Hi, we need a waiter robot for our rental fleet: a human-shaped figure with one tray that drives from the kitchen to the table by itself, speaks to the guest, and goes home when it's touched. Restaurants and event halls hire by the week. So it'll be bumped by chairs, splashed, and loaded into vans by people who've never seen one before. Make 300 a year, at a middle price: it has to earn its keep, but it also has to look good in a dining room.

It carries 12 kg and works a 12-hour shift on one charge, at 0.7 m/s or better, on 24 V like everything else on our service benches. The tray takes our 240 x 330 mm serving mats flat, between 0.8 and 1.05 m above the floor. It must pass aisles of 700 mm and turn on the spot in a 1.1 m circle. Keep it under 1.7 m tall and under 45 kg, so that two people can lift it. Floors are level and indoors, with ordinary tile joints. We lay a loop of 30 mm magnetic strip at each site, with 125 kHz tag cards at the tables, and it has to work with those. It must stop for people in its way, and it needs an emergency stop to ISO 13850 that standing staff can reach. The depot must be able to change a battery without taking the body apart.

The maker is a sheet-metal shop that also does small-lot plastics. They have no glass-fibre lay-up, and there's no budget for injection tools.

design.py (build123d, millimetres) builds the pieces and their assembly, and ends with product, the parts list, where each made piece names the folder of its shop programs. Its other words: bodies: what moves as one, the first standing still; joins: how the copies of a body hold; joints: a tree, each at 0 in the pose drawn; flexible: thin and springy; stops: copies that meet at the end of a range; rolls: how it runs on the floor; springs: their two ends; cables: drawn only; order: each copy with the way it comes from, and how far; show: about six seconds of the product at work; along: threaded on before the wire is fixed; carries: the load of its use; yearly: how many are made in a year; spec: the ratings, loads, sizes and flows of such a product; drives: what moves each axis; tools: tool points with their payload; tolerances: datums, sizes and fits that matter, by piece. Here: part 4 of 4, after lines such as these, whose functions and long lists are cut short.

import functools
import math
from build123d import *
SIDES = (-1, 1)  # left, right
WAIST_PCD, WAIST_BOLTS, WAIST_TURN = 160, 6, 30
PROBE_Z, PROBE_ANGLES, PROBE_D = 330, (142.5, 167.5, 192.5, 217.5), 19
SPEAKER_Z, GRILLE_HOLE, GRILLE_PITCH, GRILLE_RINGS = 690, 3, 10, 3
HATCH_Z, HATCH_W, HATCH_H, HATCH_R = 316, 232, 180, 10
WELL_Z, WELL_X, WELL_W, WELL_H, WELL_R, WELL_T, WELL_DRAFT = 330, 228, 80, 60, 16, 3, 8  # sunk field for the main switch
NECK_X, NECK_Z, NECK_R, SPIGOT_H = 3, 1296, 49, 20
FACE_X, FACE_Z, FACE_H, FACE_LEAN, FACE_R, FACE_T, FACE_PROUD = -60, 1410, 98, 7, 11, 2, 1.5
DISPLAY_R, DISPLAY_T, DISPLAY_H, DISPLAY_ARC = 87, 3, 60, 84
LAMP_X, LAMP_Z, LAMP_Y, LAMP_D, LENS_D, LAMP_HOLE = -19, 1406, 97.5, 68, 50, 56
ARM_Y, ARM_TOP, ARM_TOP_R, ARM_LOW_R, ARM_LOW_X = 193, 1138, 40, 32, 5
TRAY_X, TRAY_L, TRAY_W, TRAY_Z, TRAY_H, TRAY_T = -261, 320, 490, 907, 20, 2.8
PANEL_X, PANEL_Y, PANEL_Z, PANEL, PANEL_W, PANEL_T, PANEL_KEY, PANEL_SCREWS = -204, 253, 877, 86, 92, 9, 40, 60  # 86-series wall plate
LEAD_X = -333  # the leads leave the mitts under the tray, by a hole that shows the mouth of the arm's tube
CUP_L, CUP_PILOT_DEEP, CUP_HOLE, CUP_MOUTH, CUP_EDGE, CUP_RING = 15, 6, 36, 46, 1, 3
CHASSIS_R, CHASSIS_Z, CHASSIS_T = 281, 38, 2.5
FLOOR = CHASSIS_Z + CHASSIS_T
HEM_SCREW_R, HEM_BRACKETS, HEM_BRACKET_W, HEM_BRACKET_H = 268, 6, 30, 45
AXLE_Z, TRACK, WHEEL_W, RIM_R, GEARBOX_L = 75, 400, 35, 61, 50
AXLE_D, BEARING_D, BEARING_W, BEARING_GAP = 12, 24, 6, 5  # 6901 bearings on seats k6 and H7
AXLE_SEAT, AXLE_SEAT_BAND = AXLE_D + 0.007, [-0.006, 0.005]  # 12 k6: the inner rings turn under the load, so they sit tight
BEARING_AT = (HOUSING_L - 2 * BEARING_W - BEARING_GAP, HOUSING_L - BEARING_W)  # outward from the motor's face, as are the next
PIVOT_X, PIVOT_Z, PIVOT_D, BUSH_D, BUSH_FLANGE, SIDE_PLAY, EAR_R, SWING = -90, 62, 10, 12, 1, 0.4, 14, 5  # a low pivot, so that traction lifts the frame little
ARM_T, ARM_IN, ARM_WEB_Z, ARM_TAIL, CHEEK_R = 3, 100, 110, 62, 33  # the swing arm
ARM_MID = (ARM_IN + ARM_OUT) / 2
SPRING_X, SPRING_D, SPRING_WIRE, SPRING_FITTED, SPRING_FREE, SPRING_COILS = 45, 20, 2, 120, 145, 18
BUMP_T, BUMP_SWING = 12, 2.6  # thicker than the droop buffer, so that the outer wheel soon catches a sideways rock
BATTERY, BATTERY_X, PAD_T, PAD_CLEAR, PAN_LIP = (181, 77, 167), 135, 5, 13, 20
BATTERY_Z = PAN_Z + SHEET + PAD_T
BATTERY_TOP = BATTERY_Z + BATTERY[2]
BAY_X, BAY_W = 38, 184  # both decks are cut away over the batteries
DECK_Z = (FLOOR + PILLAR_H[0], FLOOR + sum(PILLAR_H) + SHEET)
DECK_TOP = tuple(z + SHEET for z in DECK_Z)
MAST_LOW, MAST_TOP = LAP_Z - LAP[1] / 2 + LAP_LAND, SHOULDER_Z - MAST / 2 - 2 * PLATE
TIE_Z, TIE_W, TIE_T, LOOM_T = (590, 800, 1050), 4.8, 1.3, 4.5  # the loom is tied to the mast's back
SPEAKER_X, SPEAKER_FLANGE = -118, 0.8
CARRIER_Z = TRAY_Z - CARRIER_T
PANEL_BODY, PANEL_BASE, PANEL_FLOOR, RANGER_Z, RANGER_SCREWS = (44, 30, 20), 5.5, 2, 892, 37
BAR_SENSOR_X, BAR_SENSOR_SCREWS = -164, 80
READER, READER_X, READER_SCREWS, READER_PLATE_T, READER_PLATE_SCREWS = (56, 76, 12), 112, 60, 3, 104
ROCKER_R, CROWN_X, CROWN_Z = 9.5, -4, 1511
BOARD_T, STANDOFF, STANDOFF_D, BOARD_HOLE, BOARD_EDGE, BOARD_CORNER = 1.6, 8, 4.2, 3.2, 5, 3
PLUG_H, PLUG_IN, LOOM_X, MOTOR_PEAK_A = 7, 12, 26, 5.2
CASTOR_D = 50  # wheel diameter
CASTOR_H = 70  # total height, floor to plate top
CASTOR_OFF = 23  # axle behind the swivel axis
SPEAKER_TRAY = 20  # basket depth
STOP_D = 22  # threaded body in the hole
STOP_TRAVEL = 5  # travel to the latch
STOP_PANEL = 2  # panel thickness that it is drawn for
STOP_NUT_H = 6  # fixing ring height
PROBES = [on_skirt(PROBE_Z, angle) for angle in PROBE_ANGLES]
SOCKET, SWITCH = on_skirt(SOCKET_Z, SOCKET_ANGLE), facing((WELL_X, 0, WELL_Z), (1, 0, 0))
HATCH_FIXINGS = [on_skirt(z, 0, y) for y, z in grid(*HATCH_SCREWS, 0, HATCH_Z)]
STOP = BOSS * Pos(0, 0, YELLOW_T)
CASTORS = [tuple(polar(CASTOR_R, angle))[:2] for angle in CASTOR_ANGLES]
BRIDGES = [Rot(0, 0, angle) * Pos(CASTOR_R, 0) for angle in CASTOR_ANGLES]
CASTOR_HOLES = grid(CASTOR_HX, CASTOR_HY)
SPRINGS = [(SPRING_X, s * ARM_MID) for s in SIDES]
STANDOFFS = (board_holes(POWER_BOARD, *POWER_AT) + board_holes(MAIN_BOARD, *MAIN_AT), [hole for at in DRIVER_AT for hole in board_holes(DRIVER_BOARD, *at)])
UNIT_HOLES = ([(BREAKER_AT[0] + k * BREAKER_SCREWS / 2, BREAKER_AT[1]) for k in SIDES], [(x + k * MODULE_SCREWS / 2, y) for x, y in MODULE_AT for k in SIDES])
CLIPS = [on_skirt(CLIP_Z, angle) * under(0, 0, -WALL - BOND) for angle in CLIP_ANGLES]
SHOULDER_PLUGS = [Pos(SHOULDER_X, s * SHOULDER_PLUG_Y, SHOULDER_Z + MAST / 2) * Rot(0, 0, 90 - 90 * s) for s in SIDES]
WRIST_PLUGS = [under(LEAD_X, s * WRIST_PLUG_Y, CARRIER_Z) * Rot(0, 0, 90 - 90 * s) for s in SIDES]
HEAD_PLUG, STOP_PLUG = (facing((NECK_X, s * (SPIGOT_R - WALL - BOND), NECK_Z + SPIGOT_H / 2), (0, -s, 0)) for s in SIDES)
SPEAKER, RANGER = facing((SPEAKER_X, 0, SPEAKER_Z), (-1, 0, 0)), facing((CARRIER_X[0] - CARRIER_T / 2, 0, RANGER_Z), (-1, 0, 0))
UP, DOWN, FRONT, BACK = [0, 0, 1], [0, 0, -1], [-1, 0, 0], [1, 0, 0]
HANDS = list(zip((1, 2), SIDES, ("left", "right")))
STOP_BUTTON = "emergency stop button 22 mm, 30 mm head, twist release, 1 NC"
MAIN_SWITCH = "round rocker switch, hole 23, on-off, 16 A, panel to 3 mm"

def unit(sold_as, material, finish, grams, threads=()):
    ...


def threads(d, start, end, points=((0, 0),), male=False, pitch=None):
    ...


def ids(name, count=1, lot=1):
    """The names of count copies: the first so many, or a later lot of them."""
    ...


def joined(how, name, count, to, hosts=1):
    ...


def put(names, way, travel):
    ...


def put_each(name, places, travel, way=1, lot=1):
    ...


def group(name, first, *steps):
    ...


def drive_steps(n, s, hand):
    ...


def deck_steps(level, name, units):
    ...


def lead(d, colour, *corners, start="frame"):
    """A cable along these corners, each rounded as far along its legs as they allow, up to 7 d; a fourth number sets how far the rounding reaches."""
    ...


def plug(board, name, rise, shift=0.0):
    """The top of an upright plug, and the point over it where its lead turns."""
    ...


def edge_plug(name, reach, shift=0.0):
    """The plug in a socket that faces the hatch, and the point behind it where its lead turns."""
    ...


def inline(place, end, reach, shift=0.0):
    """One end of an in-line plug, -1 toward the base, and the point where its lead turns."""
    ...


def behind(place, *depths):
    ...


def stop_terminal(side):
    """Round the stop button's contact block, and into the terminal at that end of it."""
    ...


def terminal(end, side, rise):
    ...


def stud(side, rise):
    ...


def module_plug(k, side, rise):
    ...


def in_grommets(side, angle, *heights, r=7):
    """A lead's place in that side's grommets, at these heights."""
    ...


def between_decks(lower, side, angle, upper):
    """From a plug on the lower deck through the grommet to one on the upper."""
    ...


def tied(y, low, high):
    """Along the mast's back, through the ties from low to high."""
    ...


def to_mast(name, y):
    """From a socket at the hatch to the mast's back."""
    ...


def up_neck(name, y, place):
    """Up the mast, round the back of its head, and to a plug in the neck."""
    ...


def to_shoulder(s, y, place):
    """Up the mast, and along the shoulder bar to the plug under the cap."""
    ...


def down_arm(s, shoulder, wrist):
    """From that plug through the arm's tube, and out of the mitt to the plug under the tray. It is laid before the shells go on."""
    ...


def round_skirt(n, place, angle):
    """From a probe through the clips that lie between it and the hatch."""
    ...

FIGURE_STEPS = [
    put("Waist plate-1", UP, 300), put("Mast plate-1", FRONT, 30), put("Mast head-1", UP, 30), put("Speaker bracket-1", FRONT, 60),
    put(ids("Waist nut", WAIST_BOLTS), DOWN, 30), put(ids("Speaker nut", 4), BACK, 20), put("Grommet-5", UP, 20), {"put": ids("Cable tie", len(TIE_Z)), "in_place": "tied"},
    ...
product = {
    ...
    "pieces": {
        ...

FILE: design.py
        "Stop button body": unit(STOP_BUTTON, "pa6", "black plastic", 14, threads(STOP_D, -0.5, -13, male=True, pitch=1.5)),
        "Stop button head": unit(STOP_BUTTON, "pa6", "red plastic", 9),
        "Stop button nut": unit(STOP_BUTTON, "pa6", "grey plastic", 4, threads(STOP_D, -STOP_PANEL, -STOP_PANEL - STOP_NUT_H, pitch=1.5)),
        "Stop button contacts": unit(STOP_BUTTON, "pa6", "grey plastic", 17),
        "Main switch": unit(MAIN_SWITCH, "pa6", "black plastic", 6),
        "Main switch rocker": unit(MAIN_SWITCH, "pc", "black plastic", 2),
    },
    "bodies": {
        "frame": ["Chassis-1"],
        **{f"{hand} swing arm": [f"{hand.title()} swing arm-1", *ids("Pivot bush", 2, n), *ids("Bearing outer ring", 2, n),
                                 *ids("Flange screw", 4, n), *ids("Flange nut", 4, n), *ids("Motor screw", 4, n),
                                 *(f"{name}-{n}" for name in ("Bearing housing", "Outer spacer", "Bearing cap", "Gearbox", "Motor"))] for n, s, hand in HANDS},
        **{f"{hand} wheel": [*(f"{name}-{n}" for name in ("Axle", "Motor shaft", "Inner spacer", "Key", "Wheel centre", "Tyre", "Hub washer", "Hub screw")),
                             *ids("Set screw", 2, n), *ids("Bearing inner ring", 2, n)] for n, s, hand in HANDS},
        **{f"castor {part} {n}": [f"Castor {part}-{n}"] for n in (1, 2, 3, 4) for part in ("fork", "wheel")},
        "stop button": ["Stop button head-1"],
        "rocker": ["Main switch rocker-1"],
    },
    "joins": [
        # MIG fillet welds
        *joined("weld", "Castor bridge", 4, "Chassis"), *joined("weld", "Deck lug", 2, "Mast stub"), *joined("weld", "Shoulder plate", 2, "Shoulder bar"),
        ["Bar plate-1", "Shoulder bar-1", "weld"], *([f"{name}-1", "Mast stub-1", "weld"] for name in ("Mast foot", "Stub plate", "Pilot shelf")),
        *([f"{name}-1", "Mast-1", "weld"] for name in ("Mast plate", "Mast head", "Waist plate", "Speaker bracket")),
        # Clinch nuts and standoffs are swaged into their sheet, and the knurled inserts melted in
        *joined("press", "Chassis nut", 6, "Chassis"), *joined("press", "Speaker nut", 4, "Speaker bracket"), *joined("press", "Panel nut", 4, "Tray carrier"),
        *joined("press", "Infrared nut", 2, "Tray carrier"), *joined("press", "Hatch insert", 4, "Hatch ledge"), *joined("press", "Hatch insert", 4, "Insert block", 4),
        *joined("press", "Support nut", 4, "Pivot support", 2), *joined("press", "Waist nut", WAIST_BOLTS, "Waist plate"),
        *joined("press", "Lug nut", 2, "Deck lug", 2), *joined("press", "Hem nut", HEM_BRACKETS, "Hem bracket", HEM_BRACKETS),
        *([copy, "Lower deck-1" if k < len(holes[0]) else "Upper deck-1", "press"]
          for name, holes in (("Standoff", STANDOFFS), ("Deck nut", UNIT_HOLES)) for k, copy in enumerate(ids(name, len(holes[0] + holes[1])))),
        *([bush, f"{hand.title()} swing arm-1", "press"] for n, s, hand in HANDS for bush in ids("Pivot bush", 2, n)),
        *joined("press", "Bump buffer", 2, "Limit screw", 2), *joined("press", "Droop buffer", 2, "Limit screw", 2),
        *([copy, f"{hand.title()} arm tube-1", how] for n, s, hand in HANDS for name, how in (("Rivet nut", "crimp"), ("Tube liner", "press")) for copy in ids(name, 2, n)),
        *joined("press", "Pivot pin", 2, "Pivot support", 2), *joined("snap", "Circlip", 2, "Pivot pin", 2),
        *([grommet, f"{plate}-1", "snap"] for grommet, plate in zip(ids("Grommet", 5), 2 * ["Lower deck"] + 2 * ["Upper deck"] + ["Waist plate"])),
        ["Main switch-1", "Hatch-1", "snap"], *joined("snap", "Ultrasonic probe", 4, "Skirt"), *joined("snap", "Shoulder cap", 2, "Shoulder bar"),
        *joined("tie", "Cable tie", len(TIE_Z), "Mast"),  # held by its ratchet

        # Two-part acrylic adhesive, on the nylon after sanding and primer; belt strip, pad, foam, clips, plug holders, crown sensor and display are self-adhesive, and peel off
        *joined("glue", "Hem bracket", HEM_BRACKETS, "Skirt"), *joined("glue", "Lamp cup", 2, "Head"), *joined("glue", "Lamp lens", 2, "Lamp cup", 2),
        *joined("glue", "Upper arm", 2, "Elbow", 2), *joined("glue", "Forearm", 2, "Elbow", 2), *joined("glue", "Tray post", 4, "Forearm", 2),
        *joined("glue", "Insert block", 4, "Hatch ledge"), *joined("glue", "Face block", 2, "Head"), *joined("glue", "Top foam", 2, "Battery strap"),
        *([foam, f"Battery {holder}-1", "glue"] for foam, holder in zip(ids("Side foam", 8), 6 * ["pan"] + 2 * ["strap"])),
        *joined("glue", "Arm disc", 2, "Upper arm", 2), *([f"Arm disc-{n}", f"{hand.title()} arm tube-1", "glue"] for n, s, hand in HANDS),
        *joined("glue", "Cable clip", len(CLIPS), "Skirt"), *([f"{name} plug-1", "Torso-1", "glue"] for name in ("Head", "Stop")),
        *([copy, f"{holder}-1", "glue"] for copy, holder in zip(ids("Arm plug", 4), 2 * ["Shoulder bar"] + 2 * ["Tray carrier"])),
        *([block, f"{shell}-1", "glue"] for block, shell in zip(ids("Screw block", 6), 4 * ["Skirt"] + 2 * ["Torso"])),
        *([f"{a}-1", f"{b}-1", "glue"] for a, b in (("Hatch ledge", "Skirt"), ("Belt strip", "Belt"), ("Battery pad", "Battery pan"), ("Crown sensor", "Head"),
                                                    ("Face display", "Face frame"), ("Face window", "Face frame"))),
    ],
    "joints": [
        # 4 mm up and 8 mm down at the wheel, which drops below the castors where the floor dips
        *({"name": f"{hand} suspension", "type": "hinge", "on": "frame", "moves": f"{hand} swing arm", "at": [PIVOT_X, s * ARM_MID, PIVOT_Z], "axis": [0, 1, 0],
           "range": [-BUMP_SWING, SWING]} for n, s, hand in HANDS),
        *({"name": f"{hand} wheel", "type": "hinge", "on": f"{hand} swing arm", "moves": f"{hand} wheel", "at": [0, s * TRACK / 2, AXLE_Z], "axis": [0, -1, 0]} for n, s, hand in HANDS),
        *({"name": f"swivel {n}", "type": "hinge", "on": "frame", "moves": f"castor fork {n}", "at": [x, y, CASTOR_H], "axis": UP} for n, (x, y) in enumerate(CASTORS, 1)),
        *({"name": f"castor {n}", "type": "hinge", "on": f"castor fork {n}", "moves": f"castor wheel {n}", "at": [x + CASTOR_OFF, y, CASTOR_D / 2], "axis": [0, -1, 0]}
          for n, (x, y) in enumerate(CASTORS, 1)),
        {"name": "stop button", "type": "slide", "on": "frame", "moves": "stop button", "at": STOP.position, "axis": list(-STOP.z_axis.direction), "range": [0, STOP_TRAVEL]},
        {"name": "main switch", "type": "hinge", "on": "frame", "moves": "rocker", "at": SWITCH.position, "axis": [0, -1, 0], "range": [0, 20]},
    ],
    "stops": [{"joint": f"{hand} suspension", "at": at, "between": [f"{hand.title()} swing arm-1", f"{buffer} buffer-{n}"]}
              for n, s, hand in HANDS for at, buffer in ((-BUMP_SWING, "Bump"), (SWING, "Droop"))],
    "springs": [{"copy": f"Spring-{n}", "from": [f"{hand} swing arm", [SPRING_X, s * ARM_MID, ARM_WEB_Z]], "to": ["frame", [SPRING_X, s * ARM_MID, ARM_WEB_Z + SPRING_FITTED]]}
                for n, s, hand in HANDS],
    # 51 to 1 and 110 rpm without load; they allow 612 degrees a second, or 0.8 m/s, laden, on a level floor; the controller caps them at 535, or 0.7 m/s, and holds the peak to 5.2 A, driving or braking, by a shunt in each motor's lead
    "drives": [{"joint": f"{hand} wheel", "by": [f"Gearbox-{n}", f"Motor shaft-{n}"], "rated": 2.7, "peak": 5, "speed": 535} for n, s, hand in HANDS],
    "rolls": {"along": FRONT, "wheels": [*([f"{hand} wheel", f"Tyre-{n}"] for n, s, hand in HANDS), *([f"castor {n}", f"Castor wheel-{n}"] for n in (1, 2, 3, 4))]},
    "tools": [{"on": "Tray-1", "at": [TRAY_X, 0, TRAY_Z + TRAY_T], "payload_kg": 12}],
    "carries": [{"on": ["Tray-1"], "newtons": 118}],
    "tolerances": {"Axle": {"features": [{"at": [AXLE_SEAT / 2, 0, BEARING_AT[1]], "size": AXLE_SEAT_BAND}]},
                   "Bearing housing": {"features": [{"at": [BEARING_D / 2, 0, BEARING_AT[1]], "size": "H7"}]}},
    # Rails. 24 V, 15 A: two batteries in series, breaker, fuse F1 and main switch on the power board; the charger (2 A) feeds in before the switch.
    #   24 V logic rail, 2 A: through a cut-off that opens under 22.2 V and closes again over 23.8 V, so that the batteries are never run flat.
    #   24 V motor rail, 10.4 A peak: through relay K1. Its coil needs the logic rail, the stop button's closed contact, and pulses from the controller,
    #   which sends them anew only on a start command. When K1 drops, its back contact puts 2.7 ohm across the rail: the motors brake into that
    #   through the bridges' diodes, with up to 2.8 A each, and the laden robot stands within 0.35 m. It is for level floors, and has no holding brake.
    #   12 V, 2 A and 5 V, 2 A: converters U1 and U2 on the power board, from the logic rail to the main board.
    # Each motor (2.8 A, 5.2 A peak) hangs on its own driver board, which is off while its inputs are low or open; driver and encoder share a plug on the main board.
    # On the main board's 12 V: track sensor, tag reader, touch panels, and the voice module with the speaker.
    # On its 5 V: encoders, four probes, infrared sensor, radio, crown sensor, and the face display, at whose plug the two lamps branch off.
    # The figure has four plugs at the hatch: loom, probes, stop button and charger. No plug of main or power board fits a socket with another use.
    # The plugs at the boards and units, and the crimped terminals at batteries, breaker, switches and frame, aren't drawn
    "cables": [
        lead(3.5, "blue", *terminal(1, -1, 18), *terminal(1, 1, 18)[::-1]),
        lead(3.5, "red", *terminal(-1, -1, 92), *stud(1, 30)[::-1]),
        lead(3.5, "red", *stud(-1, 16), (BAY_X, -75, DECK_TOP[0] + 46), *edge_plug("battery", 33, -3.5)[::-1]),
        lead(3.5, "black", *terminal(-1, 1, 24), (BAY_X + 22, -25, DECK_Z[0]), *edge_plug("battery", 40, 3.5)[::-1]),
        lead(2.5, "black", *terminal(-1, 1, 65), (*SPRINGS[1], DECK_TOP[0] + 33), (*SPRINGS[1], DECK_TOP[0] + 3)),  # bonds the frame to the minus
        lead(6, "black", *edge_plug("switch", 105), (110, 60, WELL_Z - 15), (160, 60, WELL_Z), *behind(SWITCH, 68, 25)),  # with slack to lay the hatch aside
        lead(4, "black", *edge_plug("charger", 16), (BAY_X, -87, DECK_TOP[0] + 10), (205, -87, DECK_TOP[0] + 10), (243, -52, BATTERY_TOP + 10), *behind(SOCKET, 40, 17)),
        lead(5, "black", *plug("power", "main", 24), (-125, 0, DECK_TOP[0] + 39), *plug("main", "power", 24)[::-1]),
        *(lead(5, "red", *between_decks(plug("power", hand, 54 + 3 * s), s, 0, plug(hand, "supply", 24))) for n, s, hand in HANDS),
        *(lead(4, "grey", *between_decks(plug("main", f"{hand} drive", 42 + 3 * s, 2), s, 240, plug(hand, "signal", 32))) for n, s, hand in HANDS),
        *(lead(4, "red", (4, s * 14.5, 67), (18, s * 6, AXLE_Z), (20, s * 6, 150), (10, s * 35, 195), *in_grommets(s, 180, 215, DECK_TOP[1] + 40), *plug(hand, "motor", 25)[::-1],
               start=f"{hand} swing arm") for n, s, hand in HANDS),
        *(lead(3, "grey", (-4, s * 14.5, 67), (-18, s * 6, AXLE_Z), (-18, s * 6, 150), (-18, s * 30, 210), *in_grommets(s, 300, 230, DECK_TOP[0] + 46),
               *plug("main", f"{hand} drive", 31, -2)[::-1], start=f"{hand} swing arm") for n, s, hand in HANDS),
        lead(4, "grey", *plug("main", "track", 52), *in_grommets(1, 120, DECK_TOP[0] + 66, 200), (BAR_SENSOR_X, 0, 130), (BAR_SENSOR_X, 0, CHASSIS_Z + 10)),
        lead(3, "grey", *plug("main", "tags", 60), *in_grommets(1, 60, DECK_TOP[0] + 74, 185), (26, 28, 165), (26, 0, 120), (26, 0, 64), (READER_X, 0, 64), (READER_X, 0, FLOOR + 10)),
        *(lead(4, "grey", *between_decks(plug("main", name, 54), s, 300, module_plug(n - 1, 1, 32))) for (n, s, hand), name in zip(HANDS, ("voice", "radio"))),
        lead(3, "black", *between_decks(plug("main", "voice", 49, 4), -1, 60, module_plug(0, -1, 24))),
        *(lead(3, "black", *round_skirt(n, place, angle)) for n, (place, angle) in enumerate(zip(PROBES, PROBE_ANGLES))),
        lead(3, "black", *to_mast("loom", -9), *tied(-9, TIE_Z[0], TIE_Z[0]), (0, -50, SPEAKER_Z - 32), (-90, -50, SPEAKER_Z - 32), (SPEAKER_X + SPEAKER_TRAY + 1, -3, SPEAKER_Z - 32)),
        lead(3.5, "yellow", *up_neck("stop", 2.2, STOP_PLUG)),
        *(lead(1.6, "yellow", *inline(STOP_PLUG, 1, 16, k), *((LOOM_X + k, 18, NECK_Z + z) for z in (38, -50)), (60 + k, 15, MAST_TOP), *stop_terminal(k)) for k in SIDES),
        lead(4, "grey", *up_neck("loom", -1.7, HEAD_PLUG)),
        lead(4, "grey", *inline(HEAD_PLUG, 1, 30, 2), (60, 0, FACE_Z), (0, 30, FACE_Z + 45), (LAMP_X - 30, 0, FACE_Z), (LAMP_X - DISPLAY_R + 7.5, 0, FACE_Z)),
        lead(2.5, "grey", *inline(HEAD_PLUG, 1, 40, -2), (60, -20, FACE_Z + 20), (CROWN_X, 0, 1470), (CROWN_X, 0, CROWN_Z - 4)),
        *(lead(1.4, colour, (LAMP_X - DISPLAY_R + 7.5, s * 5, FACE_Z + k), (LAMP_X + k, s * 12, LAMP_Z + k), (LAMP_X + k, s * (LAMP_Y - CUP_L - BOARD_T), LAMP_Z))
          for s in SIDES for k, colour in zip(SIDES, ("red", "black"))),
        *(lead(3.5, "white", *to_shoulder(s, s * 5.7, place)) for s, place in zip(SIDES, SHOULDER_PLUGS)),
        *(lead(3.5, "white", *down_arm(*arm)) for arm in zip(SIDES, SHOULDER_PLUGS, WRIST_PLUGS)),
        *(lead(2.5, "white", *inline(place, 1, 14), (LEAD_X + 50, s * 108, CARRIER_Z - 4), (LEAD_X + 50, s * (ARM_Y + 26), CARRIER_Z - 2),
               (PANEL_X - 32, s * (PANEL_Y - 16), CARRIER_Z - 6), (PANEL_X - 18, s * (PANEL_Y - 12), PANEL_Z + PANEL_BODY[1] / 2)) for s, place in zip(SIDES, WRIST_PLUGS)),
        lead(2.5, "white", *inline(WRIST_PLUGS[0], 1, 30, 3), (LEAD_X, 0, RANGER_Z), RANGER.position),
    ],
    "order": [
        {"put": ["Chassis-1"]}, put(ids("Castor bridge", 4), UP, 50), put(ids("Chassis nut", 6), DOWN, 20),
        *(put([f"Castor {part}-{n}" for part in ("plate", "fork", "wheel")], DOWN, 90) for n in (1, 2, 3, 4)), put(ids("Castor screw", 16), UP, 20),
        *({"put": [nut], "path": [[0, 0, -9], list(bridge.x_axis.direction * x * 2)]} for n, bridge in enumerate(BRIDGES, 1) for nut, (x, y) in zip(ids("Bridge nut", 4, n), CASTOR_HOLES)),
        *(step for hand in HANDS for step in drive_steps(*hand)), put(ids("Support screw", 4), DOWN, 30),
        put(ids("Wheel guard", 2), UP, 150), put(ids("Guard screw", 4), UP, 20),
        put("Reader plate-1", UP, 30), put(["Track sensor-1", "Tag reader-1"], DOWN, 50), put(ids("Sensor screw", 6), UP, 20),
        put(ids("Battery post", 4), UP, 60), put(ids("Post screw", 4), DOWN, 30),
        group("pan", "Battery pan-1", put(ids("Strap post", 2), UP, 30), put(ids("Pan screw", 2, 3), DOWN, 30)),
        put("@pan", UP, 250), put(ids("Pan screw", 4), UP, 30), put("Battery pad-1", UP, 250), put(ids("Side foam", 6), UP, 30),
        group("stub", "Mast stub-1", put("Mast foot-1", DOWN, 30), put("Pilot shelf-1", BACK, 30), put("Stub plate-1", BACK, 50),
              *(put(f"Deck lug-{n}", [0, s, 0], 40) for n, s, hand in HANDS), put(ids("Lug nut", 2), DOWN, 30), put("Mast pilot-1", UP, 70), put("Pilot screw-1", DOWN, 30)),
        put("@stub", UP, 300), put(ids("Foot screw", 4), DOWN, 30), put(ids("Foot nut", 4), UP, 30),
        put(ids("Lower pillar", 4), UP, 260), put(ids("Pillar screw", 4), DOWN, 30),
        *deck_steps(0, "Lower deck", ["Power board-1", "Main board-1", "Circuit breaker-1"]),
        put(ids("Guide screw", 2) + ids("Lug screw", 2) + ids("Pillar stud", 4), UP, 30), put(ids("Upper pillar", 4), UP, 40),
        *deck_steps(1, "Upper deck", [*ids("Driver board", 2), "Voice module-1", "Radio module-1"]), put(ids("Deck screw", 4), UP, 30),
        group("figure", "Mast-1", *FIGURE_STEPS), put("@figure", UP, 520), put(ids("Lap screw", 2), BACK, 300),
        put(ids("Hem washer", HEM_BRACKETS), DOWN, 30), put(ids("Hem screw", HEM_BRACKETS), DOWN, 30),
        # So far the base stands on a trestle. The batteries go in last, through the hatch, as they do in service
        *({"put": [f"Battery-{n}"], "path": [[0, 0, HATCH_Z - BATTERY[2] / 2 - BATTERY_Z], [260, 0, 0]]} for n, s, hand in HANDS),
        group("strap", "Battery strap-1", put(ids("Top foam", 2) + ids("Side foam", 2, 4), DOWN, 40)), {"put": ["@strap"], "path": [[0, 0, 40], [220, 0, 0]]},
        put(ids("Strap screw", 2), UP, 30), group("hatch", "Hatch-1", put(["Main switch-1", "Main switch rocker-1"], BACK, 80)),
        put("@hatch", BACK, 140), *put_each("Hatch screw", HATCH_FIXINGS, 30),
    ],
    "show": [
        {"move": {"roll": 400}, "seconds": 1.4},
        {"light": True, "seconds": 0.9},
        {"move": {"roll": 500, "swivel 1": 45, "swivel 2": 45}, "seconds": 0.5},
        {"move": {"roll": 620, "swivel 1": 0, "swivel 2": 0, "left suspension": -BUMP_SWING}, "seconds": 0.4, "steady": True},
        {"move": {"roll": 740, "left suspension": 0, "right suspension": -BUMP_SWING}, "seconds": 0.4, "steady": True},
        {"move": {"roll": 860, "right suspension": 0, "swivel 3": 45, "swivel 4": 45}, "seconds": 0.4, "steady": True},
        {"move": {"roll": 1100, "swivel 3": 0, "swivel 4": 0}, "seconds": 1.1},
        {"light": True, "seconds": 0.9},
    ],
    # 40 W is the most that 12 hours allow. A shift's mean is 27 W (10 W of electronics, and 43 W of drive for 40% of the time): 68% of the batteries' 480 Wh
    "spec": {"size": [None, 580, 1520], "grams": 38000, "volts": 24, "watts": 40, "run_hours": 12},
}
